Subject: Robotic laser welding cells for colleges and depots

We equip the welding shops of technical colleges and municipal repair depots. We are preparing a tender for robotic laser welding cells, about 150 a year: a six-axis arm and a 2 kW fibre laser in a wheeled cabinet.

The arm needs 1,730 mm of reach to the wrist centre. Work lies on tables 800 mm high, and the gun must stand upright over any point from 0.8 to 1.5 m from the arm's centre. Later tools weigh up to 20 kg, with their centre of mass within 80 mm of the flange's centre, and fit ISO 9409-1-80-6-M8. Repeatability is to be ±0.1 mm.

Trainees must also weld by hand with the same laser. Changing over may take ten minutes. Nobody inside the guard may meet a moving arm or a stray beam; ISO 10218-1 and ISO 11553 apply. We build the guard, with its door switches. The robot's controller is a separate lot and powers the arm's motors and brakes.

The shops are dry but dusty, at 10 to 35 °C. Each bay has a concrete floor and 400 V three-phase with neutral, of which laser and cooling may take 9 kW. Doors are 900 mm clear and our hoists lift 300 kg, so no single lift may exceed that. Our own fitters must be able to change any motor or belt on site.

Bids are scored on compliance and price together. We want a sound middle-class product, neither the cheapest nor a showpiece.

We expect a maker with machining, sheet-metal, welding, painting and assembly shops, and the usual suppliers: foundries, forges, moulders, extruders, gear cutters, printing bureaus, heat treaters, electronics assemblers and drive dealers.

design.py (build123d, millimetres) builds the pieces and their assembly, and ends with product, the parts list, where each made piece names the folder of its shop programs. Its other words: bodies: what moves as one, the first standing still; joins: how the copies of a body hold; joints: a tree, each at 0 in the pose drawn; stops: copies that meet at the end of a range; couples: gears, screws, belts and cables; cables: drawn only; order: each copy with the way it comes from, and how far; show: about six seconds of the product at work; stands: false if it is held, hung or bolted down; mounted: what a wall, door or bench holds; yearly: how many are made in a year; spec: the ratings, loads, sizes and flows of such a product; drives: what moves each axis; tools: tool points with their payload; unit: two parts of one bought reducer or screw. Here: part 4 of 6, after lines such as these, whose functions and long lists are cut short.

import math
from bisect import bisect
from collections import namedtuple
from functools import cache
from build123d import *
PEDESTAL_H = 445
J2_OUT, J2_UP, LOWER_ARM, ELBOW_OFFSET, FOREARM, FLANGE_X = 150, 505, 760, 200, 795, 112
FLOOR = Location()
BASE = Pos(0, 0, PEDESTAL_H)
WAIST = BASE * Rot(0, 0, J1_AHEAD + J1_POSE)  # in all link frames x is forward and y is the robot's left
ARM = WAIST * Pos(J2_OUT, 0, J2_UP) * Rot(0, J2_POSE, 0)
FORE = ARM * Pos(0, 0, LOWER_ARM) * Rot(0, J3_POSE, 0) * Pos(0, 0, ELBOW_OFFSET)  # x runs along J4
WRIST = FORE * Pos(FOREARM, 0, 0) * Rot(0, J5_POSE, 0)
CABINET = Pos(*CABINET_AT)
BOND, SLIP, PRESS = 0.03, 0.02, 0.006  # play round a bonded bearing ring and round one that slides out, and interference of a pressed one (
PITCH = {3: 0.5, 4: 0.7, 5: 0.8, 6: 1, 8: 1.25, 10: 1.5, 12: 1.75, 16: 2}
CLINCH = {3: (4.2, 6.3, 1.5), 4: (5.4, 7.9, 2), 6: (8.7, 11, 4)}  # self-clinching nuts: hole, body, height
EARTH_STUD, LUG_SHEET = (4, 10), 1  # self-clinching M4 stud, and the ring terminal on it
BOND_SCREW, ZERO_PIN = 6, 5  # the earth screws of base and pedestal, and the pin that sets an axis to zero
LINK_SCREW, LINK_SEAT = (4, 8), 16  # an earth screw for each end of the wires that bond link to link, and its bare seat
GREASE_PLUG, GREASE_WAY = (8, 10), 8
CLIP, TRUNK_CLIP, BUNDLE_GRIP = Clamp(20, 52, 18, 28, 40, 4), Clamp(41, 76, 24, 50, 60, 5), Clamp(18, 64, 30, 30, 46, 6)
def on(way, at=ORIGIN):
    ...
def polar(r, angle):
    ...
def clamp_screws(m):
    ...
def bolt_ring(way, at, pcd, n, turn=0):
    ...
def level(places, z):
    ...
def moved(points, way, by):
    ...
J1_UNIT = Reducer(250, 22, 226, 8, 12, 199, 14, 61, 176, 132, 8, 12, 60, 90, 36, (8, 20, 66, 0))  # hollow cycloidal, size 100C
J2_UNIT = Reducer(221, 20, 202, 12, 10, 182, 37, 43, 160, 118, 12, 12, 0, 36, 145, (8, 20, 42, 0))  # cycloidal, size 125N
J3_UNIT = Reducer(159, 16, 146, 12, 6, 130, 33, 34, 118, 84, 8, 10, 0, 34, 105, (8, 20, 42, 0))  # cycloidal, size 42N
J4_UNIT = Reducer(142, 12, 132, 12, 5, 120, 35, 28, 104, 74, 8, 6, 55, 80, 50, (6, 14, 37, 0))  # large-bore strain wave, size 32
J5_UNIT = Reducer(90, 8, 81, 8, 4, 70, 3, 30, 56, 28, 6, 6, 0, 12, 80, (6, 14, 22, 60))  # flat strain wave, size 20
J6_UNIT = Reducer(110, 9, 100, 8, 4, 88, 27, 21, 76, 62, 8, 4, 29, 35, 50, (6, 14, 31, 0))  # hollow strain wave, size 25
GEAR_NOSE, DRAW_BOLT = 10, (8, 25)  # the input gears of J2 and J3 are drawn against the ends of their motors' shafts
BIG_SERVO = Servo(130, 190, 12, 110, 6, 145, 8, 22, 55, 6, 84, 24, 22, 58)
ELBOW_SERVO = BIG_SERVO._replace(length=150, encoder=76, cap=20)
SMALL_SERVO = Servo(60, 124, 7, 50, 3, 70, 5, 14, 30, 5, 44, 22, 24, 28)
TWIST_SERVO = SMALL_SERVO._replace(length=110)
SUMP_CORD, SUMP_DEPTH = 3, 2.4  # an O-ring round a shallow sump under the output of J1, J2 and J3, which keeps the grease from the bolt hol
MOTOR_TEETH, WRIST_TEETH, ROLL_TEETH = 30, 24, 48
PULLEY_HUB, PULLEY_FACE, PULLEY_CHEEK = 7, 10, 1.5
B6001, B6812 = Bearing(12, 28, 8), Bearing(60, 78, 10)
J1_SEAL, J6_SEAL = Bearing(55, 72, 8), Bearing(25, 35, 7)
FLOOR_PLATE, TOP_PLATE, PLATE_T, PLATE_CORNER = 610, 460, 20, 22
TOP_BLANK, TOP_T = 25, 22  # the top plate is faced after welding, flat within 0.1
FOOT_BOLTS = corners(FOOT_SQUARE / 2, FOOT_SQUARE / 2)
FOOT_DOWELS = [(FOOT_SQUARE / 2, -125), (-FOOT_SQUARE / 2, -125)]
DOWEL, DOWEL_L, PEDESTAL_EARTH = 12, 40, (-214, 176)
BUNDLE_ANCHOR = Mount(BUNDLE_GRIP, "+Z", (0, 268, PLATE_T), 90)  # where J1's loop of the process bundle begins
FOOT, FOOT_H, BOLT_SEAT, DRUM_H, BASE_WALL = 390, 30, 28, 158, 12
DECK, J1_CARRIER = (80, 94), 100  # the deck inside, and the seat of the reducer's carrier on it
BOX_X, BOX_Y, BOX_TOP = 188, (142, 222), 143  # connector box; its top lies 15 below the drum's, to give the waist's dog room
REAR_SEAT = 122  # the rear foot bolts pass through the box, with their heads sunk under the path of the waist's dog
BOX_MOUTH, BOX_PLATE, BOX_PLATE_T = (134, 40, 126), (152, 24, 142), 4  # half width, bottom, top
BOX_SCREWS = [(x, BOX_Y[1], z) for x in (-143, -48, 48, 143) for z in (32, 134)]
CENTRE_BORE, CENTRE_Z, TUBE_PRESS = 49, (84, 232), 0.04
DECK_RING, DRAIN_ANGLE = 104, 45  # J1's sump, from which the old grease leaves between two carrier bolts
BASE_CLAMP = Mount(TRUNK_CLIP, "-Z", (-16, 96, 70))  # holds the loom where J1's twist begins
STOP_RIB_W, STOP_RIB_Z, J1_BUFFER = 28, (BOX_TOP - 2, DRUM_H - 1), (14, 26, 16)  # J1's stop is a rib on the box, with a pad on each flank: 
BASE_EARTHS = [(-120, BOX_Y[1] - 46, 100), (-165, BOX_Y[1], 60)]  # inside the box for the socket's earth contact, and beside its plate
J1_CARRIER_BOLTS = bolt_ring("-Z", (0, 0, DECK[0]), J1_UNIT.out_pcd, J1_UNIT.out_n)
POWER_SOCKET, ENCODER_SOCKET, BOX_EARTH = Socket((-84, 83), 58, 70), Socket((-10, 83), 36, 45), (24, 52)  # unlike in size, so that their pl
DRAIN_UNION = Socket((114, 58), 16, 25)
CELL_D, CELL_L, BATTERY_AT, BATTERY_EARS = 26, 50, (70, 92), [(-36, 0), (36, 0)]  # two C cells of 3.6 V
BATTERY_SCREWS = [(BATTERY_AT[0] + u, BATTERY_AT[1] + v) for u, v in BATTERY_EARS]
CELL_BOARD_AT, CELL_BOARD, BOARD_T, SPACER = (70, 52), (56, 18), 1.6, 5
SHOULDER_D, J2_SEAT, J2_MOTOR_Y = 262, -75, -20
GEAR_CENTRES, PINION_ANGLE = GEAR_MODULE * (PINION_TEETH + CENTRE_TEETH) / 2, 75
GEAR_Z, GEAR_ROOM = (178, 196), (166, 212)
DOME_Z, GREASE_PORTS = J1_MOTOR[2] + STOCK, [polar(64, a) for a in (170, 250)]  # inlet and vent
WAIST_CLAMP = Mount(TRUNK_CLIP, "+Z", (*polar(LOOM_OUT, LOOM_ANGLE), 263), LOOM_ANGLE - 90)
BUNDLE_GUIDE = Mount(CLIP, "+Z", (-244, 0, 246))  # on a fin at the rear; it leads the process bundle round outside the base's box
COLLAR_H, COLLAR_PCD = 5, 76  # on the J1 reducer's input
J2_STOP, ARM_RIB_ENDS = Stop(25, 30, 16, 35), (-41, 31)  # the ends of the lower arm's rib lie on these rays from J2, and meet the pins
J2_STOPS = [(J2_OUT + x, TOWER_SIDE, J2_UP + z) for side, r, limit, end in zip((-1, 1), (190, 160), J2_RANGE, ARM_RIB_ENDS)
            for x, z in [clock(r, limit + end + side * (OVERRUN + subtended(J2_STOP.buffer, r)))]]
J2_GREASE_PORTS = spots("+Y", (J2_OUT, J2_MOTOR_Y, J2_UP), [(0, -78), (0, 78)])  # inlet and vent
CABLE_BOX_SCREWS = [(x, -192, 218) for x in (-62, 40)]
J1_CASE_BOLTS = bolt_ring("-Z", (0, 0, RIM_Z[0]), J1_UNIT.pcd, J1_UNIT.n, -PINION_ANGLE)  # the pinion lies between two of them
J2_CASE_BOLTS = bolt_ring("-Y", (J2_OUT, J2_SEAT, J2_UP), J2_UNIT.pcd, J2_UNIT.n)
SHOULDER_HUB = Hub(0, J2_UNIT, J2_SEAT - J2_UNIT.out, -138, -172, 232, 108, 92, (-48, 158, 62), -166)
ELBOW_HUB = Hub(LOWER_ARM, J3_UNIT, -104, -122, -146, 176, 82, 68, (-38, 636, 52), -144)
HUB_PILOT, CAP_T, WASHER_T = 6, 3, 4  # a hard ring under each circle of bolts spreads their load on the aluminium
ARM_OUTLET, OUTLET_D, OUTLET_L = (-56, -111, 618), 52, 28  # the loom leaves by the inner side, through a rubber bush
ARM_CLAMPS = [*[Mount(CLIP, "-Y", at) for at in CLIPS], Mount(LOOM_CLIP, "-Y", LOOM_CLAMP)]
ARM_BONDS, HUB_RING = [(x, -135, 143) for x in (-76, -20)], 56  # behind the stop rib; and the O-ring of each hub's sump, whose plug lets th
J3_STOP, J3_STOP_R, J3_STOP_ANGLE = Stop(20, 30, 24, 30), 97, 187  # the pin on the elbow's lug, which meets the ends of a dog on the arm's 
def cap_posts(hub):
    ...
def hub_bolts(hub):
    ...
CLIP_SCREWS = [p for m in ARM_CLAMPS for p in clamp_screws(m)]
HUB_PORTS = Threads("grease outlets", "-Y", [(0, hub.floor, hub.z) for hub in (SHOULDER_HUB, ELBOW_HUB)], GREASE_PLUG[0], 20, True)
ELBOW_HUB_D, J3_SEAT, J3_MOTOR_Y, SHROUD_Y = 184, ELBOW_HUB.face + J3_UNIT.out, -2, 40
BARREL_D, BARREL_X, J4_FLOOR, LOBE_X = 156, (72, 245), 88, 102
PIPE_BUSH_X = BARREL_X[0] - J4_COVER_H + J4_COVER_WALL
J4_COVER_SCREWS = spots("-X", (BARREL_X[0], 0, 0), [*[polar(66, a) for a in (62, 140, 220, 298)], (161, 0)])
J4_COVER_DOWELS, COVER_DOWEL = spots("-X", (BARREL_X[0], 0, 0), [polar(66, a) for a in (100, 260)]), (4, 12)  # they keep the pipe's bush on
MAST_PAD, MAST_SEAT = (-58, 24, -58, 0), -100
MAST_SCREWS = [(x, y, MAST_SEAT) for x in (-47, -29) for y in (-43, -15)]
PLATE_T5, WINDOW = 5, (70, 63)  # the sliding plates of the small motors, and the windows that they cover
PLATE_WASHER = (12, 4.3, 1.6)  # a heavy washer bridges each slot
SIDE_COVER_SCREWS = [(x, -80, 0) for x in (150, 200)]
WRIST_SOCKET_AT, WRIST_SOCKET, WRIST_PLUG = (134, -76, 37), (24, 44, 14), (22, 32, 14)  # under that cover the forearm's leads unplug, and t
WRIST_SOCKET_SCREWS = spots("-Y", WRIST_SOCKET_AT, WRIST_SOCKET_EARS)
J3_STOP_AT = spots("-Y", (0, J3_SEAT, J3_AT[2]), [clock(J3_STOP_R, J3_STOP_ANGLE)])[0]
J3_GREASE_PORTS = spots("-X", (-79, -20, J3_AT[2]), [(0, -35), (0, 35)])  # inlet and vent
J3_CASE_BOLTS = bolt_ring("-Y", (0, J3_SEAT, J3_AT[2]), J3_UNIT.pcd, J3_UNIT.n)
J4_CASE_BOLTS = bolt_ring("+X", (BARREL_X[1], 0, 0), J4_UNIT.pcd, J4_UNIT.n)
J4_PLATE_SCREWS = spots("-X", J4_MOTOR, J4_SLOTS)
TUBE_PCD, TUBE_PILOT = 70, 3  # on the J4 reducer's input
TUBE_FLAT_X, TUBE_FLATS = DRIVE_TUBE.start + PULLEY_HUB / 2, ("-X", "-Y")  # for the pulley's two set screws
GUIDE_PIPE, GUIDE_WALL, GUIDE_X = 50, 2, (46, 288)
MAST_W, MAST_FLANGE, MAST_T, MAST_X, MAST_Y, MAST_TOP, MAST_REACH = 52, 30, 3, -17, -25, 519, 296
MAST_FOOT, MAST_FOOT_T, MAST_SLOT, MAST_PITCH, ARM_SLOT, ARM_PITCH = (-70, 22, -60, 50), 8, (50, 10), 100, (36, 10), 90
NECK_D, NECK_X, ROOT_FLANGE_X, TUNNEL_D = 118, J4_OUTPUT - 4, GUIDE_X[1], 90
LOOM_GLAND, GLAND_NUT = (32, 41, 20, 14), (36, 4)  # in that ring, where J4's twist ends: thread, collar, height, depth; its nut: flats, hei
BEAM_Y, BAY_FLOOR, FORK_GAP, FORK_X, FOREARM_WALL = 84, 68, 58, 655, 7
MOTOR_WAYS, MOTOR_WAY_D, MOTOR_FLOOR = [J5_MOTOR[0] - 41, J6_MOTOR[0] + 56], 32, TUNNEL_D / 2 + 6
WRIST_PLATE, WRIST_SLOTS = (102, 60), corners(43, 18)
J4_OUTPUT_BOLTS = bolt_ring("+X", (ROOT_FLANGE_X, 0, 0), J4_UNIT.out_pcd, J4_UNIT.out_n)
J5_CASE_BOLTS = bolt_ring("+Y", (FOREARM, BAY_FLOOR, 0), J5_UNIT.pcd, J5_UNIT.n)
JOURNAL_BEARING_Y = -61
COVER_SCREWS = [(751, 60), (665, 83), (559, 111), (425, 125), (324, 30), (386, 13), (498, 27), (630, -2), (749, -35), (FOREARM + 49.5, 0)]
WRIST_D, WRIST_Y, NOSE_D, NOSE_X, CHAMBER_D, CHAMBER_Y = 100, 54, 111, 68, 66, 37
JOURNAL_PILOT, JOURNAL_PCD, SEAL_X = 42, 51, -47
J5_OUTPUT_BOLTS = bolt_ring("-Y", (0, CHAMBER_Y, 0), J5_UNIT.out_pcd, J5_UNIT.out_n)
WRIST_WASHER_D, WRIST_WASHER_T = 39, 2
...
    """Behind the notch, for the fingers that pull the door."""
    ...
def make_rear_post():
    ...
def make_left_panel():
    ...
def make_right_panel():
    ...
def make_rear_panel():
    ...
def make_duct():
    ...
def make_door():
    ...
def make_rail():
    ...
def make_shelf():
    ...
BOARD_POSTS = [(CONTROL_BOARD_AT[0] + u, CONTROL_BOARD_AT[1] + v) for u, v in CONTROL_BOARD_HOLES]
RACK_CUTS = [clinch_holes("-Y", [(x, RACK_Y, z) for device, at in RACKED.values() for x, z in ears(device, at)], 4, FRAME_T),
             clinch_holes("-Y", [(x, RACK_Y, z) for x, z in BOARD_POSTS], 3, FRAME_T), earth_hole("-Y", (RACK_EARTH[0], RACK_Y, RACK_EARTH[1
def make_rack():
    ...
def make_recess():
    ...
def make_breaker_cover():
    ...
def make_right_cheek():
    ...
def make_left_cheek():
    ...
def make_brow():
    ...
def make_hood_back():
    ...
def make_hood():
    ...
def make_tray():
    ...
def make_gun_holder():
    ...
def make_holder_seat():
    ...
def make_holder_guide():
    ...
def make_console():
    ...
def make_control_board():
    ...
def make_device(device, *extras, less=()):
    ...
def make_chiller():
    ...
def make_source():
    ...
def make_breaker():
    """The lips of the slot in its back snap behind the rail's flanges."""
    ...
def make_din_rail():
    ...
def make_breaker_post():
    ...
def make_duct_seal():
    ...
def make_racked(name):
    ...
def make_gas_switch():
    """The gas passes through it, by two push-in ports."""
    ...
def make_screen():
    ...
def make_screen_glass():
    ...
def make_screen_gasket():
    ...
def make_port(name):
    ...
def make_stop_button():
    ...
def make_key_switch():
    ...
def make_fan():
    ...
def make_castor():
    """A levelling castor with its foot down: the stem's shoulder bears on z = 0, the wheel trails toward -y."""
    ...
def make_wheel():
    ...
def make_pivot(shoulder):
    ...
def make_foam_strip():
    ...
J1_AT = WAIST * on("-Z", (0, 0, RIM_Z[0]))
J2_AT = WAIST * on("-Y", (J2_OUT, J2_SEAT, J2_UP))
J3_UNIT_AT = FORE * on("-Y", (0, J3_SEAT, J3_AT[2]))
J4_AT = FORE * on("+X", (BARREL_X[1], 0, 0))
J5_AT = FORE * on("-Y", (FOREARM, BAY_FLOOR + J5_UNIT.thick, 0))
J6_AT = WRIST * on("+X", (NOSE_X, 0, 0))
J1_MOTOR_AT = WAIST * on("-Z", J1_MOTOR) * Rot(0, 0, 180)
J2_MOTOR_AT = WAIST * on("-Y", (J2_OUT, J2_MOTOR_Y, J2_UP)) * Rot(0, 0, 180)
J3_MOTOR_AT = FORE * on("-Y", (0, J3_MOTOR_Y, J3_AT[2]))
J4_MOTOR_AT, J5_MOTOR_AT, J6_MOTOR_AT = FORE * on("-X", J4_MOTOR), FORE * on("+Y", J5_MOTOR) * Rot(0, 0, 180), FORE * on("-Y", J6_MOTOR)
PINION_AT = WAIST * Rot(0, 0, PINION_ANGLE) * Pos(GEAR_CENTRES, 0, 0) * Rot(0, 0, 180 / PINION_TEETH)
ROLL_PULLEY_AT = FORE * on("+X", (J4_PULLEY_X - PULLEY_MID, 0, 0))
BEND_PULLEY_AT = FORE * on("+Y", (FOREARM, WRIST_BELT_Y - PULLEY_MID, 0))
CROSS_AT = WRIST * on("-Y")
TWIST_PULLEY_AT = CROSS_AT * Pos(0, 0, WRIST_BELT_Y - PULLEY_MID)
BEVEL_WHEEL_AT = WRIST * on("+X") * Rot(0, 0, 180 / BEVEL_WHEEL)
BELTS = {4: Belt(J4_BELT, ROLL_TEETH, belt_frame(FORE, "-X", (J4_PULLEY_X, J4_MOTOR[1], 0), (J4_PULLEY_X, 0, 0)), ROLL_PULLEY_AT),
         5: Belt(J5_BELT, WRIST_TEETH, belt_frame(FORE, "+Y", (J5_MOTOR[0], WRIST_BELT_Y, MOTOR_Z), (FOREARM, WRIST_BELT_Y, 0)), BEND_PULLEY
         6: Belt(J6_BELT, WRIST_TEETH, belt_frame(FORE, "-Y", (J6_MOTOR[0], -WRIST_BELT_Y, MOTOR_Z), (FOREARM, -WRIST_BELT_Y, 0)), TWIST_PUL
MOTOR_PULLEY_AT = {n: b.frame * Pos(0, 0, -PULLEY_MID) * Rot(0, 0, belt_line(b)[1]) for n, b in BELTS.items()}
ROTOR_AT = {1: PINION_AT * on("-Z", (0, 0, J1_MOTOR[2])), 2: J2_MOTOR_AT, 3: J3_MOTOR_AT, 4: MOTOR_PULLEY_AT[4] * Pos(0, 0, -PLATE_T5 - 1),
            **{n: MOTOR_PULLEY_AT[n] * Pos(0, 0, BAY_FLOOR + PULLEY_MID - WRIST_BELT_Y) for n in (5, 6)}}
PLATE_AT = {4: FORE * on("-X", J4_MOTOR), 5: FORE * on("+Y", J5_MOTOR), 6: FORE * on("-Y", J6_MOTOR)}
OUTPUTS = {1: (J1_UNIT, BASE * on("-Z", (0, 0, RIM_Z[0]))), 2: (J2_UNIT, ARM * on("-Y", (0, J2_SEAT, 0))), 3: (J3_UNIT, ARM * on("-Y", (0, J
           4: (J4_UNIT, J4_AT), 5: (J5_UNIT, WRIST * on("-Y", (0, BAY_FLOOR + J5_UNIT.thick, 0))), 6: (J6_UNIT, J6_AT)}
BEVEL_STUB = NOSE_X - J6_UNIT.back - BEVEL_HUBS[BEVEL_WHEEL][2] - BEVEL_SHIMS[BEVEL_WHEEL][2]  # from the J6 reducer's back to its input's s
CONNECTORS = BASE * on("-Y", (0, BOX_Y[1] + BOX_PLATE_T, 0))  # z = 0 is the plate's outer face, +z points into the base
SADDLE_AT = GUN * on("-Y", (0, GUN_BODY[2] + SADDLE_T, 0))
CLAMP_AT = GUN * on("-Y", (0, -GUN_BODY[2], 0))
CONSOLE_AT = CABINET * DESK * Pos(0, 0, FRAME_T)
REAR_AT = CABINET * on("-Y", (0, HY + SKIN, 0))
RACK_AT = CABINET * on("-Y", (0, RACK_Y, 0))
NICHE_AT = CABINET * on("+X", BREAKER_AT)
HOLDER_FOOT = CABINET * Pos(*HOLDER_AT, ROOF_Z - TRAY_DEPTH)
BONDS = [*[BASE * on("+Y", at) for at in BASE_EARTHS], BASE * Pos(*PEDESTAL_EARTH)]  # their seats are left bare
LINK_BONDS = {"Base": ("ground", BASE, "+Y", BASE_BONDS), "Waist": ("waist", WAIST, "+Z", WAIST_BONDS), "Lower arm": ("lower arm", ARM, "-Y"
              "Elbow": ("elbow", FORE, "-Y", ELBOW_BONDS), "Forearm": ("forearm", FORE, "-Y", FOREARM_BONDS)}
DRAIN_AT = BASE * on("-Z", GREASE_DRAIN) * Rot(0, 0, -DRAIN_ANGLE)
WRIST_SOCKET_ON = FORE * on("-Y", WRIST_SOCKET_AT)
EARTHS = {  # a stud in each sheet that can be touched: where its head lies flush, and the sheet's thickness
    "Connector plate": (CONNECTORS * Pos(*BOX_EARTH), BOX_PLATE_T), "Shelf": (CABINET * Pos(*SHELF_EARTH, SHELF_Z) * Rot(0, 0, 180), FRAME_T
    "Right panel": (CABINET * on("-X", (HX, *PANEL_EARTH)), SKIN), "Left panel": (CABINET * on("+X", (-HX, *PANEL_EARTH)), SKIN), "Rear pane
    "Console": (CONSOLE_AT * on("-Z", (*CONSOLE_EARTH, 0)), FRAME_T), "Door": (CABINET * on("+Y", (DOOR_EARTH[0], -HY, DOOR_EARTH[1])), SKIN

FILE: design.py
SET, BUTTON, PLUG = "ISO4026", "ISO7380", "screw plug with hexagon socket"

Screws = namedtuple("Screws", "body frame way points size length kind", defaults=("ISO4762",))


def grub(body, frame, z, shaft, size=4, length=6, way="-X"):
    """A set screw in a hub, with its tip on the shaft."""
    return Screws(body, frame, way, moved([(0, 0, z)], way, shaft / 2 + length), size, length, SET)


def clamped(body, frame, m, length):
    return Screws(body, frame, m.way, moved(clamp_screws(m), m.way, m.clamp.height), m.clamp.screw, length)


def servo_screws(body, frame, s, length):
    return Screws(body, frame, "-Z", bolt_ring("-Z", (0, 0, -s.flange), s.pcd, 4), s.screw, length)


# The arm's cap screws are class 12.9. They, the set screws and the door's pivots go in with threadlocker, and the plugs with thread sealant, which aren't drawn
SCREWS = {
    "Front foot bolt": Screws("ground", BASE, "+Z", level(FOOT_BOLTS[2:], BOLT_SEAT), 16, 45),
    "Rear foot bolt": Screws("ground", BASE, "+Z", level(FOOT_BOLTS[:2], REAR_SEAT), 16, 140),
    "J1 carrier bolt": Screws("ground", BASE, "-Z", J1_CARRIER_BOLTS, 12, 40),
    "Connector plate screw": Screws("ground", BASE, "+Y", moved(BOX_SCREWS, "+Y", BOX_PLATE_T), 5, 12),
    "Battery screw": Screws("ground", CONNECTORS, "+Z", level(BATTERY_SCREWS, BOX_PLATE_T + 2), 4, 6),
    "Cell board screw": Screws("ground", CONNECTORS, "+Z", level(CELL_BOARD_POSTS, BOX_PLATE_T + SPACER + BOARD_T), 3, 10),
    "Base earth screw": Screws("ground", BASE, "+Y", moved(BASE_EARTHS, "+Y", LUG_SHEET), BOND_SCREW, 10),
    "Pedestal earth screw": Screws("ground", BASE, "+Z", level([PEDESTAL_EARTH], LUG_SHEET), BOND_SCREW, 12),
    **{f"{link} bond screw": Screws(body, frame, way, moved(points, way, LUG_SHEET), *LINK_SCREW) for link, (body, frame, way, points) in LINK_BONDS.items()},
    "Bundle clamp screw": clamped("ground", FLOOR, BUNDLE_ANCHOR, 45),
    "Base clamp screw": clamped("ground", BASE, BASE_CLAMP, 60),
    "Waist clamp screw": clamped("waist", WAIST, WAIST_CLAMP, 60),
    "Waist clip screw": clamped("waist", WAIST, BUNDLE_GUIDE, 35),
    "J1 case bolt": Screws("waist", WAIST, "-Z", moved(J1_CASE_BOLTS, "-Z", J1_UNIT.thick), 12, 40),
    **{f"J{n} draw bolt": Screws(f"J{n} rotor", ROTOR_AT[n], "+Z", [(0, 0, BIG_SERVO.reach + GEAR_NOSE)], *DRAW_BOLT) for n in (2, 3)},
    "Centre gear screw": Screws("J1 input", WAIST, "+Z", CENTRE_GEAR_SCREWS, 5, 25),
    "Pinion set screw": grub("J1 rotor", PINION_AT, PINION_CUTS[0].points[0][2], BIG_SERVO.shaft + 0.02, 6, 8),

    "J1 grease plug": Screws("waist", WAIST, "+Z", level(GREASE_PORTS, DOME_Z), *GREASE_PLUG, PLUG),
    "J2 grease plug": Screws("waist", WAIST, "+Y", J2_GREASE_PORTS, *GREASE_PLUG, PLUG),
    "J3 grease plug": Screws("elbow", FORE, "-X", J3_GREASE_PORTS, *GREASE_PLUG, PLUG),
    "Hub grease plug": Screws("lower arm", ARM, "-Y", HUB_PORTS.points, *GREASE_PLUG, PLUG),
    "J6 grease plug": Screws("wrist", WRIST, "+Z", [WRIST_PORT], *GREASE_PLUG, PLUG),
    "J1 motor bolt": servo_screws("waist", J1_MOTOR_AT, BIG_SERVO, 25),
    "J2 case bolt": Screws("waist", WAIST, "-Y", moved(J2_CASE_BOLTS, "-Y", J2_UNIT.thick), 10, 35),
    "J2 motor bolt": servo_screws("waist", J2_MOTOR_AT, BIG_SERVO, 20),
    "Cable box screw": Screws("waist", WAIST, "-Y", moved(CABLE_BOX_SCREWS, "-Y", 4), 5, 12),
    "J2 output bolt": Screws("lower arm", ARM, "-Y", moved(hub_bolts(SHOULDER_HUB), "-Y", WASHER_T), 12, 40),
    "J3 output bolt": Screws("lower arm", ARM, "-Y", moved(hub_bolts(ELBOW_HUB), "-Y", WASHER_T), 10, 35),
    "Cap screw": Screws("lower arm", ARM, "-Y", moved(cap_posts(SHOULDER_HUB) + cap_posts(ELBOW_HUB), "-Y", CAP_T), 4, 10, BUTTON),
    "Clip screw": Screws("lower arm", ARM, "-Y", moved(CLIP_SCREWS, "-Y", CLIP.height), 4, 35),
    "J3 case bolt": Screws("elbow", FORE, "-Y", moved(J3_CASE_BOLTS, "-Y", J3_UNIT.thick), 6, 30),
    "J3 motor bolt": servo_screws("elbow", J3_MOTOR_AT, ELBOW_SERVO, 25),
    "J4 case bolt": Screws("elbow", FORE, "+X", moved(J4_CASE_BOLTS, "+X", J4_UNIT.thick), 5, 25),
    "Drive tube screw": Screws("J4 input", FORE * on("+X"), "-Z", moved(DRIVE_TUBE_SCREWS, "-Z", 5), 3, 10),
    **{name: grub("J4 input", ROLL_PULLEY_AT, PULLEY_HUB / 2, B6812.bore - BOND - 2 * SHAFT_FLAT[0], way=way) for name, way in zip(("Roll pulley set screw", "Roll pulley lock screw"), TUBE_FLATS)},
    "J4 plate screw": Screws("elbow", FORE, "-X", moved(J4_PLATE_SCREWS, "-X", PLATE_T5 + PLATE_WASHER[2]), 4, 16),
    "J4 motor screw": servo_screws("elbow", J4_MOTOR_AT, SMALL_SERVO, 12),
    "Belt cover screw": Screws("elbow", FORE, "-X", moved(J4_COVER_SCREWS, "-X", 8), 4, 16),
    "Side cover screw": Screws("elbow", FORE, "-Y", moved(SIDE_COVER_SCREWS, "-Y", 4), 4, 10),
    "Wrist socket screw": Screws("elbow", FORE, "-Y", moved(WRIST_SOCKET_SCREWS, "-Y", WRIST_SOCKET[2]), 3, 20),
    "Mast screw": Screws("elbow", FORE, "+Z", moved(MAST_SCREWS, "+Z", MAST_FOOT_T), 6, 20),
    "J4 output bolt": Screws("forearm", FORE, "+X", moved(J4_OUTPUT_BOLTS, "+X", WASHER_T), 6, 30),
    "J5 motor screw": servo_screws("forearm", J5_MOTOR_AT, SMALL_SERVO, 12),
    "J6 motor screw": servo_screws("forearm", J6_MOTOR_AT, TWIST_SERVO, 12),
    **{f"J{n} plate screw": Screws("forearm", PLATE_AT[n], "+Z", level(WRIST_SLOTS, PLATE_T5 + PLATE_WASHER[2]), 4, 16) for n in (5, 6)},
    **{f"J{n} pulley set screw": grub(f"J{n} rotor", MOTOR_PULLEY_AT[n], PULLEY_HUB / 2, SMALL_SERVO.shaft) for n in BELTS},
    "J5 case screw": Screws("forearm", FORE, "+Y", moved(J5_CASE_BOLTS, "+Y", J5_UNIT.thick), 4, 16),
    "Bend pulley set screw": grub("J5 input", BEND_PULLEY_AT, PULLEY_HUB / 2, J5_UNIT.shaft),
    "Left cover screw": Screws("forearm", FORE, "+Y", [(x, BEAM_Y + 8, z) for x, z in COVER_SCREWS], 4, 16),
    "Right cover screw": Screws("forearm", FORE, "-Y", [(x, -BEAM_Y - 8, z) for x, z in COVER_SCREWS], 4, 16),
    "J5 output bolt": Screws("wrist", WRIST, "-Y", moved(J5_OUTPUT_BOLTS, "-Y", WRIST_WASHER_T), 6, 22),
    "Journal screw": Screws("wrist", CROSS_AT, "+Z", JOURNAL_CUTS[0].points, 4, 30),
    "Bevel pinion set screw": grub("cross shaft", CROSS_AT, SET_SCREW_Y[0], B6001.bore - 2 * SHAFT_FLAT[0]),
    "Twist pulley set screw": grub("cross shaft", CROSS_AT, SET_SCREW_Y[1], B6001.bore - 2 * SHAFT_FLAT[0]),
    "Bevel wheel set screw": grub("J6 input", BEVEL_WHEEL_AT, BEVEL_HUBS[BEVEL_WHEEL][2] - 4, J6_UNIT.shaft),
    "J6 case screw": Screws("wrist", WRIST, "+X", moved(J6_CASE_BOLTS, "+X", J6_UNIT.thick), 4, 20),
    "J6 output screw": Screws("flange", WRIST, "+X", moved(J6_OUTPUT_BOLTS, "-X", J6_HEADS), 4, 20),
    "Fixture screw": Screws("flange", WRIST, "+X", moved(TOOL_SCREWS, "+X", FIXTURE_T), TOOL_SCREW, 20),
    "Saddle screw": Screws("flange", SADDLE_AT, "-Z", level(SADDLE_SCREWS, -WEB_T), 6, 20),
    "Gun clamp screw": Screws("flange", CLAMP_AT, "+Z", level(CLAMP_SCREWS, CLAMP_T), 5, 60),
    "Chiller screw": Screws("ground", CABINET, "+Z", level(ears(CHILLER, CHILLER_AT), CHILLER_AT[2] + EAR_T), 6, 12),
    "Source screw": Screws("ground", CABINET, "+Z", level(ears(SOURCE, SOURCE_AT), SOURCE_AT[2] + EAR_T), SOURCE.screw, 8),
    "Catch screw": Screws("ground", CABINET, "+Z", level(ears(CATCH, CATCH_AT), CATCH_AT[2] + EAR_T), 4, 8),
    "Rack screw": Screws("ground", CABINET, "+Z", level(RACK_SCREWS, SHELF_Z + 2 * FRAME_T), 4, 8),
    "Device screw": Screws("ground", CABINET, "-Y", moved(RACK_CUTS[0].points, "-Y", EAR_T), 4, 8),
    "Control board screw": Screws("ground", RACK_AT, "+Z", level(BOARD_POSTS, STANDOFF + BOARD_T), 3, 8),
    "Breaker screw": Screws("ground", NICHE_AT, "+Z", level(BREAKER_POSTS, 1 + POST_L + BREAKER_COVER_T), 4, 8, BUTTON),
    "Panel foot screw": Screws("ground", CABINET, "+Z", level(PANEL_SCREWS, POST_Z[0] + SKIN), 4, 6),
    "Panel head screw": Screws("ground", CABINET, "-Z", level(PANEL_SCREWS, POST_Z[1] - PANEL_PLAY - SKIN), 4, 8),
    "Rear panel screw": Screws("ground", REAR_AT, "-Z", level(REAR_SCREWS, 0), 4, 8, BUTTON),
    "Fan screw": Screws("ground", REAR_AT, "-Z", [(x + u, z + v, 0) for x, z in FANS for u, v in FAN_HOLES], 4, 10, BUTTON),
    "Gas switch screw": Screws("ground", REAR_AT, "-Z", level(ears(GAS_SWITCH, GAS_SWITCH_AT), 0), GAS_SWITCH.screw, 10, BUTTON),
    "Screen screw": Screws("ground", CONSOLE_AT, "-Z", level(SCREEN_SCREWS, -FRAME_T), 3, 8),
    "Console screw": Screws("ground", CONSOLE_AT, "+Z", level(CONSOLE_SCREWS, 0), 3, 6, BUTTON),
}
CLINCHED = {  # screws that take a clinch nut: the sheets that hold the nuts, and how far these lie under the heads
    "Chiller": (["Cabinet floor"], EAR_T + LEDGE_T), "Source": (["Shelf"], EAR_T + FRAME_T), "Catch": (["Shelf"], EAR_T + FRAME_T), "Rack": (["Shelf"], 2 * FRAME_T),
    "Device": (["Rack"], EAR_T + FRAME_T), "Breaker": (["Breaker recess"], 1 + POST_L + BREAKER_COVER_T + SKIN),
    "Rear panel": (["Rear post-2", "Rear post-1"], SKIN + FRAME_T), "Console": (["Hood"], FRAME_T + SKIN)}


def upended(low, high):
    """Takes a piece of the cabinet's right side over to its left."""
    return Pos(0, 0, low + high) * Rot(0, 180, 0)


def screws(name):
    s = SCREWS[name]
    return [s.frame * on(s.way, p) * make_screw(s.size, s.length, s.kind) for p in s.points]


def under_heads(name, part, t):
    s = SCREWS[name]
    return [s.frame * on(s.way, p) * Pos(0, 0, -t) * part for p in s.points]


def mounted(frame, m):
    return frame * on(m.way, m.at) * Rot(0, 0, m.turn) * make_block_clamp(m.clamp)


def output(n):
    unit, frame = OUTPUTS[n]
    return frame * make_reducer_output(unit)


def output_dowel(n):
    unit, frame = OUTPUTS[n]
    d, length, *at = unit.dowel
    return frame * Pos(*polar(*at), unit.out - length / 2) * make_dowel(d, length)


def clinch_nuts(name):
    s = SCREWS[f"{name} screw"]
    return [s.frame * on(s.way, p) * on("-Z", (0, 0, -CLINCHED[name][1])) * make_clinch_nut(s.size) for p in s.points]


if __name__ == "__main__":
    big_servo, big_brake, big_encoder, big_rotor = (make(BIG_SERVO) for make in (make_servo, make_brake, make_encoder, make_rotor))
    small_servo, small_brake, small_encoder, small_rotor = (make(SMALL_SERVO) for make in (make_servo, make_brake, make_encoder, make_rotor))
    motor_pulley, wrist_pulley = make_pulley(MOTOR_TEETH, SMALL_SERVO.shaft, SMALL_SERVO.key), make_pulley(WRIST_TEETH, B6001.bore, 4, cheeks=[0])
    small_inner, small_outer = bearing_rings(B6001)
    thin_inner, thin_outer = bearing_rings(B6812)
    wrist_plate, rib, band, ledge, plinth_side, plinth_end, rear_post, rail = make_wrist_plate(), make_fixture_rib(), make_band_side(), make_ledge(), make_plinth_side(), make_plinth_end(), make_rear_post(), make_rail()
    contactor, spacer, motor_cord = make_racked("Contactor"), make_ring(6, 3.2, SPACER), make_o_ring(BIG_SERVO.pilot)
    castor, wheel, fan, relay = make_castor(), make_wheel(), make_fan(), make_racked(LASER_RELAY)
    lug, plate_washer = make_ring(9, 4.3, LUG_SHEET), make_ring(*PLATE_WASHER)
    turn, upend, band_end = Rot(0, 0, 180), upended(*POST_Z), make_band_end()
    castors = [CABINET * Pos(x, y, PLINTH_Z[0]) * Rot(0, 0, 180 * (y > 0)) for x, y in CASTORS]
    assembly = Compound(children=[
        FLOOR * make_floor_plate(),  # Floor plate-1
        mounted(FLOOR, BUNDLE_ANCHOR),  # Bundle clamp-1
        Pos(0, 0, PLATE_T) * make_column(),  # Column-1
        Pos(0, 0, PEDESTAL_H - TOP_T) * make_top_plate(),  # Top plate-1
        *[BASE * Pos(x, y, -DOWEL_L / 2) * make_dowel(DOWEL, DOWEL_L) for x, y in FOOT_DOWELS],  # Foot dowel
        BASE * make_base(),  # Base-1
        BASE * make_centre_tube(),  # Centre tube-1
        BASE * Pos(0, 0, J1_CARRIER - SUMP_DEPTH / 2) * make_sump_ring(DECK_RING),  # Deck O-ring-1
        DRAIN_AT * make_drain_elbow(),  # Drain elbow-1
        *[mounted(frame, m) for frame, m in ((BASE, BASE_CLAMP), (WAIST, WAIST_CLAMP))],  # Trunk clamp
        *[BASE * on(way, (0, 0, z)) * make_edge_bush(J1_SEAL.bore, CENTRE_BORE) for way, z in (("-Z", DECK[0]), ("+Z", CENTRE_Z[1]))],  # Tube edge bush
        *[BASE * Pos(side * (STOP_RIB_W + J1_BUFFER[0]) / 2, BOX_Y[1] - 1, STOP_RIB_Z[1] - J1_BUFFER[2]) * make_buffer_pad() for side in (-1, 1)],  # J1 buffer
        *[at * make_ring(12, BOND_SCREW + 0.4, LUG_SHEET) for at in BONDS],  # Bonding lug
        *[part for link in LINK_BONDS for part in under_heads(f"{link} bond screw", lug, LUG_SHEET)],  # Link lug
        CONNECTORS * make_connector_plate(),  # Connector plate-1
        CONNECTORS * on("-Z", (*POWER_SOCKET.at, 0)) * make_panel_part(*POWER_SOCKET[1:], 22, 20),  # Base socket-1
        CONNECTORS * on("-Z", (*ENCODER_SOCKET.at, 0)) * make_panel_part(*ENCODER_SOCKET[1:], 22, 20),  # Encoder socket-1
        CONNECTORS * Pos(*POWER_SOCKET.at, BOX_PLATE_T) * make_panel_nut(POWER_SOCKET.thread),  # Socket nut-1
        CONNECTORS * Pos(*ENCODER_SOCKET.at, BOX_PLATE_T) * make_panel_nut(ENCODER_SOCKET.thread),  # Encoder socket nut-1
        CONNECTORS * on("-Z", (*DRAIN_UNION.at, 0)) * make_panel_part(*DRAIN_UNION[1:], 20, 14),  # Drain union-1
        CONNECTORS * Pos(*DRAIN_UNION.at, BOX_PLATE_T) * make_panel_nut(DRAIN_UNION.thread),  # Drain union nut-1
        CONNECTORS * Pos(*BATTERY_AT, BOX_PLATE_T) * make_battery(),  # Backup battery-1
        CONNECTORS * Pos(*CELL_BOARD_AT, BOX_PLATE_T + SPACER) * make_cell_board(),  # Cell board-1
        *[CONNECTORS * Pos(*p, BOX_PLATE_T) * spacer for p in CELL_BOARD_POSTS],  # Cell board spacer
        output(1),  # J1 reducer carrier-1
        *[output_dowel(n) for n in (1, 2, 3)],  # Output dowel
        J1_AT * Rot(0, 0, -PINION_ANGLE) * make_reducer_case(J1_UNIT),  # J1 reducer case-1
        J1_AT * make_reducer_input(J1_UNIT, COLLAR_H, COLLAR_PCD, 5),  # J1 reducer input-1
        J1_AT * Pos(0, 0, -8) * make_o_ring(J1_UNIT.body),  # J1 O-ring-1
        WAIST * make_centre_gear(),  # Centre gear-1
        WAIST * make_waist(),  # Waist-1
        WAIST * on("-Z", (0, 0, GEAR_ROOM[1] + J1_SEAL.width)) * make_seal(J1_SEAL),  # J1 seal-1
        *[WAIST * on("-Y", at) * Pos(0, 0, -J2_STOP.depth) * make_stop_pin(J2_STOP) for at in J2_STOPS],  # J2 stop pin
        *[WAIST * on("-Y", at) * Pos(0, 0, 0.5) * make_stop_sleeve(J2_STOP) for at in J2_STOPS],  # J2 buffer
        WAIST * make_cable_box(),  # Cable box-1
        J1_MOTOR_AT * big_servo,  # J1 motor-1
        J1_MOTOR_AT * big_brake,  # J1 brake-1
        J1_MOTOR_AT * big_encoder,  # J1 encoder-1
        ROTOR_AT[1] * big_rotor,  # J1 rotor-1
        PINION_AT * make_pinion(),  # Pinion-1
        *[at * Pos(0, 0, 3) * motor_cord for at in (J1_MOTOR_AT, J2_MOTOR_AT, J3_MOTOR_AT)],  # Motor O-ring
        J2_AT * make_reducer_case(J2_UNIT),  # J2 reducer case-1
        output(2),  # J2 reducer output-1
        J2_AT * turn * make_input_gear(J2_UNIT, J2_MOTOR_Y - J2_SEAT),  # J2 input gear-1
        J2_AT * Pos(0, 0, -8) * make_o_ring(J2_UNIT.body),  # J2 O-ring-1
        J2_MOTOR_AT * big_servo,  # J2 motor-1
        J2_MOTOR_AT * big_brake,  # J2 brake-1
        J2_MOTOR_AT * big_encoder,  # J2 encoder-1
        ROTOR_AT[2] * big_rotor,  # J2 rotor-1
        ARM * make_lower_arm(),  # Lower arm-1
        ARM * on("-Y", (0, SHOULDER_HUB.floor, 0)) * make_shoulder_washer(),  # Shoulder washer-1
        ARM * on("-Y", (0, ELBOW_HUB.floor, LOWER_ARM)) * make_elbow_washer(),  # Elbow washer-1
        ARM * on("-Y", (0, SHOULDER_HUB.cap_y, 0)) * make_shoulder_cap(),  # Shoulder cap-1
        ARM * on("-Y", (0, ELBOW_HUB.cap_y, LOWER_ARM)) * make_elbow_cap(),  # Elbow cap-1
        *[mounted(frame, m) for frame, m in ((ARM, ARM_CLAMPS[0]), (ARM, ARM_CLAMPS[1]), (WAIST, BUNDLE_GUIDE))],  # Cable clip
        mounted(ARM, ARM_CLAMPS[2]),  # Loom clamp-1
        *[ARM * on("-Y", (0, hub.face - SUMP_DEPTH / 2, hub.z)) * make_sump_ring(HUB_RING) for hub in (SHOULDER_HUB, ELBOW_HUB)],  # Hub O-ring
        ARM * on("-Y", ARM_OUTLET) * make_loom_bush(),  # Loom bush-1
        output(3),  # J3 reducer output-1
        J3_UNIT_AT * make_reducer_case(J3_UNIT),  # J3 reducer case-1
        J3_UNIT_AT * make_input_gear(J3_UNIT, J3_MOTOR_Y - J3_SEAT),  # J3 input gear-1
        J3_UNIT_AT * Pos(0, 0, -8) * make_o_ring(J3_UNIT.body),  # J3 O-ring-1
        J3_MOTOR_AT * make_servo(ELBOW_SERVO),  # J3 motor-1
        J3_MOTOR_AT * make_brake(ELBOW_SERVO),  # J3 brake-1
        J3_MOTOR_AT * make_encoder(ELBOW_SERVO),  # J3 encoder-1
        ROTOR_AT[3] * make_rotor(ELBOW_SERVO),  # J3 rotor-1
        FORE * make_elbow(),  # Elbow-1
        FORE * on("-Y", J3_STOP_AT) * Pos(0, 0, -J3_STOP.depth) * make_stop_pin(J3_STOP),  # J3 stop pin-1
        FORE * on("-Y", J3_STOP_AT) * Pos(0, 0, 0.5) * make_stop_sleeve(J3_STOP),  # J3 buffer-1
        FORE * make_belt_cover(),  # Belt cover-1
        *[FORE * on("+X", p) * Pos(0, 0, -COVER_DOWEL[1] / 2) * make_dowel(*COVER_DOWEL) for p in J4_COVER_DOWELS],  # Cover dowel
        FORE * on("+X", (PIPE_BUSH_X, 0, 0)) * make_pipe_bush(),  # Pipe bush-1
        FORE * make_side_cover(),  # Side cover-1
        WRIST_SOCKET_ON * make_wrist_socket(),  # Wrist socket-1
        WRIST_SOCKET_ON * make_wrist_plug(),  # Wrist plug-1
        FORE * Pos(0, 0, MAST_SEAT) * make_mast_foot(),  # Mast foot-1

        FORE * Pos(MAST_X, MAST_Y, MAST_SEAT + MAST_FOOT_T) * make_mast(),  # Mast-1
        FORE * Pos(MAST_X + 2 * MAST_T, MAST_Y, MAST_TOP) * Rot(0, 90, 0) * make_mast_arm(),  # Mast arm-1
        J4_AT * make_reducer_case(J4_UNIT),  # J4 reducer case-1
        output(4),  # J4 reducer output-1
        output_dowel(4),  # J4 dowel-1
        J4_AT * make_reducer_input(J4_UNIT, COLLAR_H, TUBE_PCD, 3),  # J4 reducer input-1
        FORE * on("+X") * make_drive_tube(),  # Drive tube-1
        FORE * on("+X", (J4_FLOOR, 0, 0)) * thin_inner,  # Tube bearing inner-1
        FORE * on("+X", (J4_FLOOR, 0, 0)) * thin_outer,  # Tube bearing outer-1
        ROLL_PULLEY_AT * make_pulley(ROLL_TEETH, B6812.bore, 0, cheeks=[1], grubs=TUBE_FLATS),  # Roll pulley-1
        PLATE_AT[4] * make_roll_plate(),  # Roll motor plate-1
        J4_MOTOR_AT * small_servo,  # J4 motor-1
        J4_MOTOR_AT * small_brake,  # J4 brake-1
        J4_MOTOR_AT * small_encoder,  # J4 encoder-1
        ROTOR_AT[4] * small_rotor,  # J4 rotor-1
        *[MOTOR_PULLEY_AT[n] * motor_pulley for n in BELTS],  # Motor pulley
        BELTS[4].frame * make_belt(BELTS[4]),  # J4 belt-1
        FORE * make_forearm(),  # Forearm-1
        FORE * on("+X", (ROOT_FLANGE_X, 0, 0)) * make_root_washer(),  # Root washer-1
        FORE * on("+X") * make_guide_pipe(),  # Guide pipe-1
        FORE * on("-X", (GUIDE_X[0], 0, 0)) * make_edge_bush(GUIDE_PIPE, GUIDE_PIPE - 2 * GUIDE_WALL),  # Pipe edge bush-1
        FORE * on("+X", (ROOT_FLANGE_X + WASHER_T, 0, 0)) * make_loom_gland(),  # Loom gland-1
        FORE * on("-X", (ROOT_FLANGE_X, 0, 0)) * make_nut(LOOM_GLAND[0], *GLAND_NUT),  # Loom gland nut-1
        *[FORE * Pos(x, 0, MOTOR_FLOOR) * make_edge_bush(MOTOR_WAY_D + 6, MOTOR_WAY_D) for x in MOTOR_WAYS],  # Way grommet
        FORE * Pos(0, BEAM_Y, 0) * make_left_cover(),  # Left cover-1
        FORE * Pos(0, -BEAM_Y, 0) * make_right_cover(),  # Right cover-1
        *[PLATE_AT[n] * wrist_plate for n in (5, 6)],  # Wrist motor plate
        *[part for n in BELTS for part in under_heads(f"J{n} plate screw", plate_washer, PLATE_WASHER[2])],  # Plate washer
        J5_MOTOR_AT * small_servo,  # J5 motor-1
        J5_MOTOR_AT * small_brake,  # J5 brake-1
        J5_MOTOR_AT * small_encoder,  # J5 encoder-1
        ROTOR_AT[5] * small_rotor,  # J5 rotor-1
        BELTS[5].frame * make_belt(BELTS[5]),  # J5 belt-1
        J6_MOTOR_AT * make_servo(TWIST_SERVO),  # J6 motor-1
        J6_MOTOR_AT * make_brake(TWIST_SERVO),  # J6 brake-1
        J6_MOTOR_AT * make_encoder(TWIST_SERVO),  # J6 encoder-1
        ROTOR_AT[6] * make_rotor(TWIST_SERVO),  # J6 rotor-1
        BELTS[6].frame * make_belt(BELTS[6]),  # J6 belt-1
        J5_AT * make_reducer_case(J5_UNIT),  # J5 reducer case-1
        output(5),  # J5 reducer output-1
        J5_AT * make_reducer_input(J5_UNIT, 20, key=14),  # J5 reducer input-1
        *[at * wrist_pulley for at in (BEND_PULLEY_AT, TWIST_PULLEY_AT)],  # Wrist pulley
        WRIST * make_wrist_housing(),  # Wrist housing-1
        output_dowel(5),  # J5 dowel-1
        WRIST * on("-Y", (0, CHAMBER_Y, 0)) * make_wrist_washer(),  # Wrist washer-1
        CROSS_AT * make_journal(),  # Journal-1
        CROSS_AT * Pos(0, 0, -JOURNAL_BEARING_Y) * thin_inner,  # Journal bearing inner-1
        CROSS_AT * Pos(0, 0, -JOURNAL_BEARING_Y) * thin_outer,  # Journal bearing outer-1
        *[CROSS_AT * Pos(0, 0, z) * small_inner for z in (JOURNAL.start, JOURNAL.inside[1][1])],  # Shaft bearing inner
        *[CROSS_AT * Pos(0, 0, z) * small_outer for z in (JOURNAL.start, JOURNAL.inside[1][1])],  # Shaft bearing outer
        CROSS_AT * make_cross_shaft(),  # Cross shaft-1
        CROSS_AT * make_bevel(BEVEL_PINION, BEVEL_WHEEL),  # Bevel pinion-1
        BEVEL_WHEEL_AT * make_bevel(BEVEL_WHEEL, BEVEL_PINION),  # Bevel wheel-1
        CROSS_AT * Pos(0, 0, BEVEL_HUBS[BEVEL_PINION][2]) * make_shim(BEVEL_PINION),  # Pinion shim-1
        BEVEL_WHEEL_AT * Pos(0, 0, BEVEL_HUBS[BEVEL_WHEEL][2]) * make_shim(BEVEL_WHEEL),  # Wheel shim-1
        J6_AT * make_reducer_case(J6_UNIT),  # J6 reducer case-1
        output(6),  # J6 reducer output-1
        output_dowel(6),  # J6 dowel-1
        BEVEL_WHEEL_AT * Pos(0, 0, NOSE_X) * make_reducer_input(J6_UNIT, 20, key=12, collar=BEVEL_STUB),  # J6 reducer input-1
        WRIST * on("+X", (SEAL_X, 0, 0)) * make_seal(J6_SEAL),  # J6 seal-1
        WRIST * make_tool_flange(),  # Tool flange-1
        WRIST * on("+X") * make_wrist_pipe(),  # Wrist pipe-1
        WRIST * on("+X", (FLANGE_X - 8, -TOOL_PCD / 2, 0)) * make_dowel(TOOL_DOWEL, 16),  # Tool dowel-1
        WRIST * on("+X", (FLANGE_X, 0, 0)) * make_fixture_plate(),  # Fixture plate-1
        WRIST * on("+X", (FLANGE_X, 0, 0)) * make_centring_ring(),  # Centring ring-1
        WRIST * on("-Y", (0, WEB_Y + WEB_T, 0)) * make_fixture_web(),  # Fixture web-1
        *[WRIST * Pos(0, 0, z) * rib for z in (WEB_Z, -WEB_Z - WEB_T)],  # Fixture rib
        SADDLE_AT * make_gun_saddle(),  # Gun saddle-1
        *[SADDLE_AT * Pos(*p, -WEB_T) * make_dowel(*GUN_DOWEL) for p in GUN_DOWELS],  # Gun dowel
        SADDLE_AT * Pos(*MAGNET_AT, SADDLE_T - MAGNET[1] - 0.2) * make_magnet(),  # Saddle magnet-1
        SADDLE_AT * Pos(*KNOB_AT, SADDLE_T) * make_knob(),  # Saddle knob-1
        CLAMP_AT * make_gun_clamp(),  # Gun clamp-1
        GUN * make_gun(),  # Gun-1
        GUN * make_gun_tube(),  # Gun tube-1
        GUN * make_nozzle(),  # Nozzle-1
        CABINET * Pos(0, 0, PLINTH_Z[0]) * make_chassis(),  # Chassis-1
        *[at * castor for at in castors],  # Castor
        *[at * wheel for at in castors],  # Castor wheel
        *[at * Pos(0, 0, CHASSIS_T) * make_nut(12, 19, 10) for at in castors],  # Castor nut
        *[CABINET * Pos(0, 0, PLINTH_Z[0] + CHASSIS_T) * at * plinth_side for at in (FLOOR, upended(0, PLINTH_H))],  # Plinth side
        *[CABINET * Rot(0, 0, a) * Pos(0, -HY, PLINTH_Z[0] + CHASSIS_T) * plinth_end for a in (0, 180)],  # Plinth end
        *[CABINET * Pos(0, 0, z - LEDGE_T) * ledge for z in (PLINTH_Z[1], HOOD_Z)],  # Ledge
        *[CABINET * Pos(0, 0, z) * at * band for z in (PLINTH_Z[1], BODY_Z[1]) for at in (FLOOR, upended(0, BAND_H))],  # Band side
        *[CABINET * Rot(0, 0, a) * Pos(0, BAND_INSET - HY, z) * band_end for z in (PLINTH_Z[1], BODY_Z[1]) for a in (0, 180)],  # Band end
        CABINET * Pos(0, 0, BODY_Z[0]) * make_cabinet_floor(),  # Cabinet floor-1
        CABINET * Pos(0, 0, POST_Z[1]) * make_head_ring(),  # Head ring-1
        CABINET * make_grip_post(),  # Grip post-1
        CABINET * make_grip_cup(),  # Grip cup-1
        CABINET * upend * make_hinge_post(),  # Hinge post-1
        *[CABINET * at * rear_post for at in (FLOOR, upend)],  # Rear post
        *[CABINET * Pos(0, y, SHELF_Z - RAIL / 2) * rail for y in RAIL_Y],  # Shelf rail
        CABINET * Pos(0, 0, SHELF_Z) * make_shelf(),  # Shelf-1
        CABINET * Pos(*SHELF_WAY, SHELF_Z) * make_grommet(*SHELF_GROMMET, FRAME_T),  # Shelf grommet-1
        CABINET * make_recess(),  # Breaker recess-1
        CABINET * Pos(*BREAKER_WAY) * make_grommet(*RECESS_GROMMET, SKIN),  # Recess grommet-1
        CABINET * make_right_cheek(),  # Right cheek-1
        CABINET * make_left_cheek(),  # Left cheek-1
        CABINET * Pos(0, -HY, HOOD_Z) * make_brow(),  # Brow-1
        CABINET * Pos(0, HY - SKIN, HOOD_Z) * make_hood_back(),  # Hood back-1
        CABINET * make_hood(),  # Hood-1
        CABINET * make_tray(),  # Tray-1
        HOLDER_FOOT * make_gun_holder(),  # Gun holder-1
        HOLDER_FOOT * Pos(0, 0, HOLDER[2] - FRAME_T) * make_holder_seat(),  # Holder seat-1
        HOLDER_FOOT * Pos(0, 0, HOLDER_GUIDE_Z) * make_holder_guide(),  # Holder guide-1
        HOLDER_FOOT * Pos(*HOLDER_AXIS, HOLDER_GUIDE_Z) * make_grommet(*HOLDER_GUIDE, FRAME_T),  # Holder grommet-1
        CABINET * make_right_panel(),  # Right panel-1
        CABINET * make_left_panel(),  # Left panel-1
        *[CABINET * Pos(x, y, POST_Z[1] - PANEL_PLAY) * make_foam_strip() for x, y in PANEL_SCREWS],  # Foam strip
        REAR_AT * make_rear_panel(),  # Rear panel-1
        CABINET * make_duct(),  # Duct-1
        CABINET * make_duct_seal(),  # Duct seal-1
        CABINET * make_door(),  # Door-1
        CABINET * on("+Z", (*PIVOT, POST_Z[0])) * make_pivot(LOWER_PIVOT),  # Lower pivot-1
        CABINET * on("-Z", (*PIVOT, POST_Z[1])) * make_pivot(UPPER_PIVOT),  # Upper pivot-1
        CABINET * Pos(*PIVOT, POST_Z[0]) * make_ring(12, PIVOT_D + 0.4, GAP),  # Door washer-1
        CABINET * Pos(*CATCH_AT) * make_device(CATCH),  # Door catch-1
        CABINET * DESK * make_console(),  # Console-1
        CONSOLE_AT * Pos(*SCREEN_AT) * make_screen(),  # Touch screen-1
        CONSOLE_AT * Pos(*SCREEN_AT) * make_screen_glass(),  # Screen glass-1
        CONSOLE_AT * Pos(*SCREEN_AT) * make_screen_gasket(),  # Screen gasket-1
        CONSOLE_AT * Pos(KEY_X, CONTROL_Y) * make_key_switch(),  # Key switch-1
        *[CONSOLE_AT * Pos(x, CONTROL_Y) * make_panel_part(22, 30, 15, 40) for x in BUTTON_X],  # Push button
        CONSOLE_AT * Pos(STOP_X, CONTROL_Y) * make_stop_button(),  # Stop button-1
        *[CONSOLE_AT * on("-Z", (x, CONTROL_Y, -FRAME_T)) * make_panel_nut(22) for x in (KEY_X, *BUTTON_X, STOP_X)],  # Button nut
        CABINET * Pos(*CHILLER_AT) * make_chiller(),  # Chiller-1
        CABINET * Pos(*SOURCE_AT) * make_source(),  # Laser source-1
        NICHE_AT * make_din_rail(),  # DIN rail-1
        *[NICHE_AT * Pos(*p, 1) * make_breaker_post() for p in BREAKER_POSTS],  # Breaker post
        NICHE_AT * make_breaker(),  # Breaker-1
        NICHE_AT * Pos(0, 0, 1 + POST_L) * make_breaker_cover(),  # Breaker cover-1
        CABINET * make_rack(),  # Rack-1
        RACK_AT * Pos(*RACKED["Power supply"][1]) * make_racked("Power supply"),  # Power supply-1
        *[RACK_AT * Pos(*at) * contactor for device, at in RACKED.values() if device is CONTACTOR],  # Contactor
        *[RACK_AT * Pos(*at) * relay for device, at in RACKED.values() if device is SAFETY_RELAY],  # Safety relay
        RACK_AT * Pos(*RACKED["Terminal strip"][1]) * make_racked("Terminal strip"),  # Terminal strip-1
        RACK_AT * Pos(*RACKED["Gas valve"][1]) * make_racked("Gas valve"),  # Gas valve-1
        RACK_AT * Pos(*CONTROL_BOARD_AT, STANDOFF) * make_control_board(),  # Control board-1
        *[RACK_AT * Pos(*p, -FRAME_T) * make_ring(CLINCH[3][0], 3, STANDOFF + FRAME_T) for p in BOARD_POSTS],  # Standoff
        *[at * make_stud(*EARTH_STUD) for at, t in EARTHS.values()],  # Earth stud
        *[at * Pos(0, 0, t) * lug for at, t in EARTHS.values()],  # Earth lug
        *[at * Pos(0, 0, t + LUG_SHEET) * make_nut(4, 7, 3.2) for at, t in EARTHS.values()],  # Earth nut
        *clinch_nuts("Chiller"),  # Chiller nut
        *clinch_nuts("Source"),  # Source nut
        *clinch_nuts("Catch"),  # Catch nut
        *clinch_nuts("Rack"),  # Rack nut
        *clinch_nuts("Device"),  # Device nut
        *clinch_nuts("Breaker"),  # Breaker nut
        *clinch_nuts("Rear panel"),  # Rear panel nut
        *clinch_nuts("Console"),  # Console nut
        *[REAR_AT * Pos(*p, SKIN) * fan for p in FANS],  # Fan
        REAR_AT * Pos(*GAS_SWITCH_AT, SKIN) * make_gas_switch(),  # Gas switch-1
        REAR_AT * on("-Z", (*PORTS["Mains inlet"][0], 0)) * make_port("Mains inlet"),  # Mains inlet-1
        REAR_AT * Pos(*PORTS["Mains inlet"][0], SKIN) * make_panel_nut(PORTS["Mains inlet"][1]),  # Mains inlet nut-1
        REAR_AT * on("-Z", (*PORTS["Robot port"][0], 0)) * make_port("Robot port"),  # Robot port-1
        REAR_AT * Pos(*PORTS["Robot port"][0], SKIN) * make_panel_nut(PORTS["Robot port"][1]),  # Robot port nut-1
        REAR_AT * on("-Z", (*PORTS["Guard port"][0], 0)) * make_port("Guard port"),  # Guard port-1
        REAR_AT * Pos(*PORTS["Guard port"][0], SKIN) * make_panel_nut(PORTS["Guard port"][1]),  # Guard port nut-1
        REAR_AT * on("-Z", (*PORTS["Work socket"][0], 0)) * make_port("Work socket"),  # Work socket-1
        REAR_AT * Pos(*PORTS["Work socket"][0], SKIN) * make_panel_nut(PORTS["Work socket"][1]),  # Work socket nut-1
        REAR_AT * on("-Z", (*PORTS["Gas inlet"][0], 0)) * make_port("Gas inlet"),  # Gas inlet-1
        REAR_AT * Pos(*PORTS["Gas inlet"][0], SKIN) * make_panel_nut(PORTS["Gas inlet"][1]),  # Gas inlet nut-1
        REAR_AT * on("-Z", (*PORTS["Bundle gland"][0], 0)) * make_port("Bundle gland"),  # Bundle gland-1
        REAR_AT * Pos(*PORTS["Bundle gland"][0], SKIN) * make_panel_nut(PORTS["Bundle gland"][1]),  # Bundle gland nut-1
        *screws("Front foot bolt"),  # Front foot bolt
        *screws("Rear foot bolt"),  # Rear foot bolt
        *screws("J1 carrier bolt"),  # J1 carrier bolt
        *screws("Connector plate screw"),  # Connector plate screw
        *screws("Battery screw"),  # Battery screw
        *screws("Cell board screw"),  # Cell board screw
        *screws("Base earth screw"),  # Base earth screw
        *screws("Pedestal earth screw"),  # Pedestal earth screw
        *screws("Base bond screw"),  # Base bond screw
        *screws("Waist bond screw"),  # Waist bond screw
        *screws("Lower arm bond screw"),  # Lower arm bond screw
        *screws("Elbow bond screw"),  # Elbow bond screw
        *screws("Forearm bond screw"),  # Forearm bond screw
        *screws("Bundle clamp screw"),  # Bundle clamp screw
        *screws("Base clamp screw"),  # Base clamp screw
        *screws("Waist clamp screw"),  # Waist clamp screw
        *screws("Waist clip screw"),  # Waist clip screw
        *screws("J1 case bolt"),  # J1 case bolt
        *screws("J2 draw bolt"),  # J2 draw bolt
        *screws("J3 draw bolt"),  # J3 draw bolt
        *screws("Centre gear screw"),  # Centre gear screw
        *screws("Pinion set screw"),  # Pinion set screw
        *screws("J1 grease plug"),  # J1 grease plug
        *screws("J2 grease plug"),  # J2 grease plug
        *screws("J3 grease plug"),  # J3 grease plug
        *screws("Hub grease plug"),  # Hub grease plug
        *screws("J6 grease plug"),  # J6 grease plug
        *screws("J1 motor bolt"),  # J1 motor bolt
        *screws("J2 case bolt"),  # J2 case bolt
        *screws("J2 motor bolt"),  # J2 motor bolt
        *screws("Cable box screw"),  # Cable box screw
        *screws("J2 output bolt"),  # J2 output bolt
        *screws("J3 output bolt"),  # J3 output bolt
        *screws("Cap screw"),  # Cap screw
        *screws("Clip screw"),  # Clip screw
        *screws("J3 case bolt"),  # J3 case bolt
        *screws("J3 motor bolt"),  # J3 motor bolt
        *screws("J4 case bolt"),  # J4 case bolt
        *screws("Drive tube screw"),  # Drive tube screw
        *screws("Roll pulley set screw"),  # Roll pulley set screw
        *screws("Roll pulley lock screw"),  # Roll pulley lock screw
        *screws("J4 plate screw"),  # J4 plate screw
        *screws("J4 motor screw"),  # J4 motor screw
        *screws("Belt cover screw"),  # Belt cover screw
        *screws("Side cover screw"),  # Side cover screw
        *screws("Wrist socket screw"),  # Wrist socket screw
        *screws("Mast screw"),  # Mast screw
        *screws("J4 output bolt"),  # J4 output bolt
        *screws("J5 motor screw"),  # J5 motor screw
        *screws("J6 motor screw"),  # J6 motor screw
        *screws("J5 plate screw"),  # J5 plate screw
        *screws("J6 plate screw"),  # J6 plate screw
        *screws("J4 pulley set screw"),  # J4 pulley set screw
        *screws("J5 pulley set screw"),  # J5 pulley set screw
        *screws("J6 pulley set screw"),  # J6 pulley set screw
        *screws("J5 case screw"),  # J5 case screw
        *screws("Bend pulley set screw"),  # Bend pulley set screw
        *screws("Left cover screw"),  # Left cover screw
        *screws("Right cover screw"),  # Right cover screw
        *screws("J5 output bolt"),  # J5 output bolt
        *screws("Journal screw"),  # Journal screw
        *screws("Bevel pinion set screw"),  # Bevel pinion set screw
        *screws("Twist pulley set screw"),  # Twist pulley set screw
        *screws("Bevel wheel set screw"),  # Bevel wheel set screw
        *screws("J6 case screw"),  # J6 case screw
        *screws("J6 output screw"),  # J6 output screw
        *screws("Fixture screw"),  # Fixture screw
        *screws("Saddle screw"),  # Saddle screw
        *screws("Gun clamp screw"),  # Gun clamp screw
        *screws("Chiller screw"),  # Chiller screw
        *screws("Source screw"),  # Source screw
        *screws("Catch screw"),  # Catch screw
        *screws("Rack screw"),  # Rack screw
        *screws("Device screw"),  # Device screw
        *screws("Control board screw"),  # Control board screw
        *screws("Breaker screw"),  # Breaker screw
        *screws("Panel foot screw"),  # Panel foot screw
        *screws("Panel head screw"),  # Panel head screw
        *screws("Rear panel screw"),  # Rear panel screw
        *screws("Fan screw"),  # Fan screw
        *screws("Gas switch screw"),  # Gas switch screw
        *screws("Screen screw"),  # Screen screw
        *screws("Console screw"),  # Console screw
    ])


# ================================================================ the product
BLUE, YELLOW, WHITE, SLATE, BLACK = "#1f4fae paint", "#f4b52e paint", "#f3f3f3 paint", "#2b3d4a paint", "#2b2b2d paint"
IRON, DUCTILE, A356, S235, DC01 = "cast iron", "ductile iron", "aluminium A356", "mild steel S235", "steel DC01"
SHEET_AL, STAINLESS, GEAR_STEEL, C45 = "aluminium 5052-H32", "stainless steel 304", "alloy steel 42CrMo4", "steel C45"
MADE = {
    (S235, YELLOW): ["Floor plate", "Column", "Top plate"],
    (IRON, BLUE): ["Base"],
    (DUCTILE, BLUE): ["Waist"],
    (A356, BLUE): ["Lower arm", "Elbow", "Belt cover", "Forearm", "Left cover", "Right cover", "Wrist housing"],
    (SHEET_AL, BLUE): ["Shoulder cap", "Elbow cap"],
    ("PA12", BLUE): ["Cable box", "Side cover"],
    ("PA12", SLATE): ["Breaker cover"],
    (S235, BLUE): ["Connector plate", "Mast foot"],
    (S235, BLACK): ["Mast", "Mast arm"],
    (S235, "zinc steel"): ["Roll motor plate", "Wrist motor plate"],
    (STAINLESS, "stainless steel"): ["Guide pipe"],
    ("wear steel 450 HB", "bright steel"): ["Shoulder washer", "Elbow washer", "Root washer", "Wrist washer"],
    (GEAR_STEEL, "bright steel"): ["Centre gear", "Pinion"],
    (C45, "bright steel"): ["Drive tube", "Journal", "Cross shaft", "Centre tube", "Wrist pipe"],
    (C45, "blackened steel"): ["Tool flange"],
    (SHEET_AL, "aluminium"): ["Fixture plate", "Fixture web", "Fixture rib", "Gun saddle", "Gun clamp"],
    ("aluminium 6061-T6", "aluminium"): ["Centring ring"],
    (S235, WHITE): ["Chassis", "Ledge", "Cabinet floor", "Head ring", "Shelf rail"],
    (DC01, WHITE): ["Plinth side", "Plinth end", "Grip post", "Hinge post", "Rear post", "Shelf", "Breaker recess", "Right cheek", "Left cheek", "Brow", "Hood back", "Hood", "Tray",
                    "Gun holder", "Holder seat", "Holder guide", "Right panel", "Left panel", "Rear panel", "Duct", "Door"],
    (DC01, SLATE): ["Band side", "Band end", "Grip cup"],
    (DC01, BLACK): ["Console"],
    ("galvanised steel DX51D", "zinc steel"): ["Rack"],
    ("FR4", "green"): ["Cell board", "Control board"],
}
pieces = {name: {"folder": name.lower().replace(" ", "_"), "material": material, "finish": finish} for (material, finish), names in MADE.items() for name in names}


def buy(name, sold_as, material, finish, grams, threads=()):
    pieces[name] = {"bought": sold_as, "material": material, "finish": finish, "grams": grams, **({"threads": list(threads)} if threads else {})}


def thread(points, d, depth, male=False, pitch=None):
    """Threads that run from these points along z."""
    return [{"male": male, "d": d, "pitch": pitch or PITCH[d], "from": [x, y, z], "to": [x, y, z + depth]} for x, y, z in points]
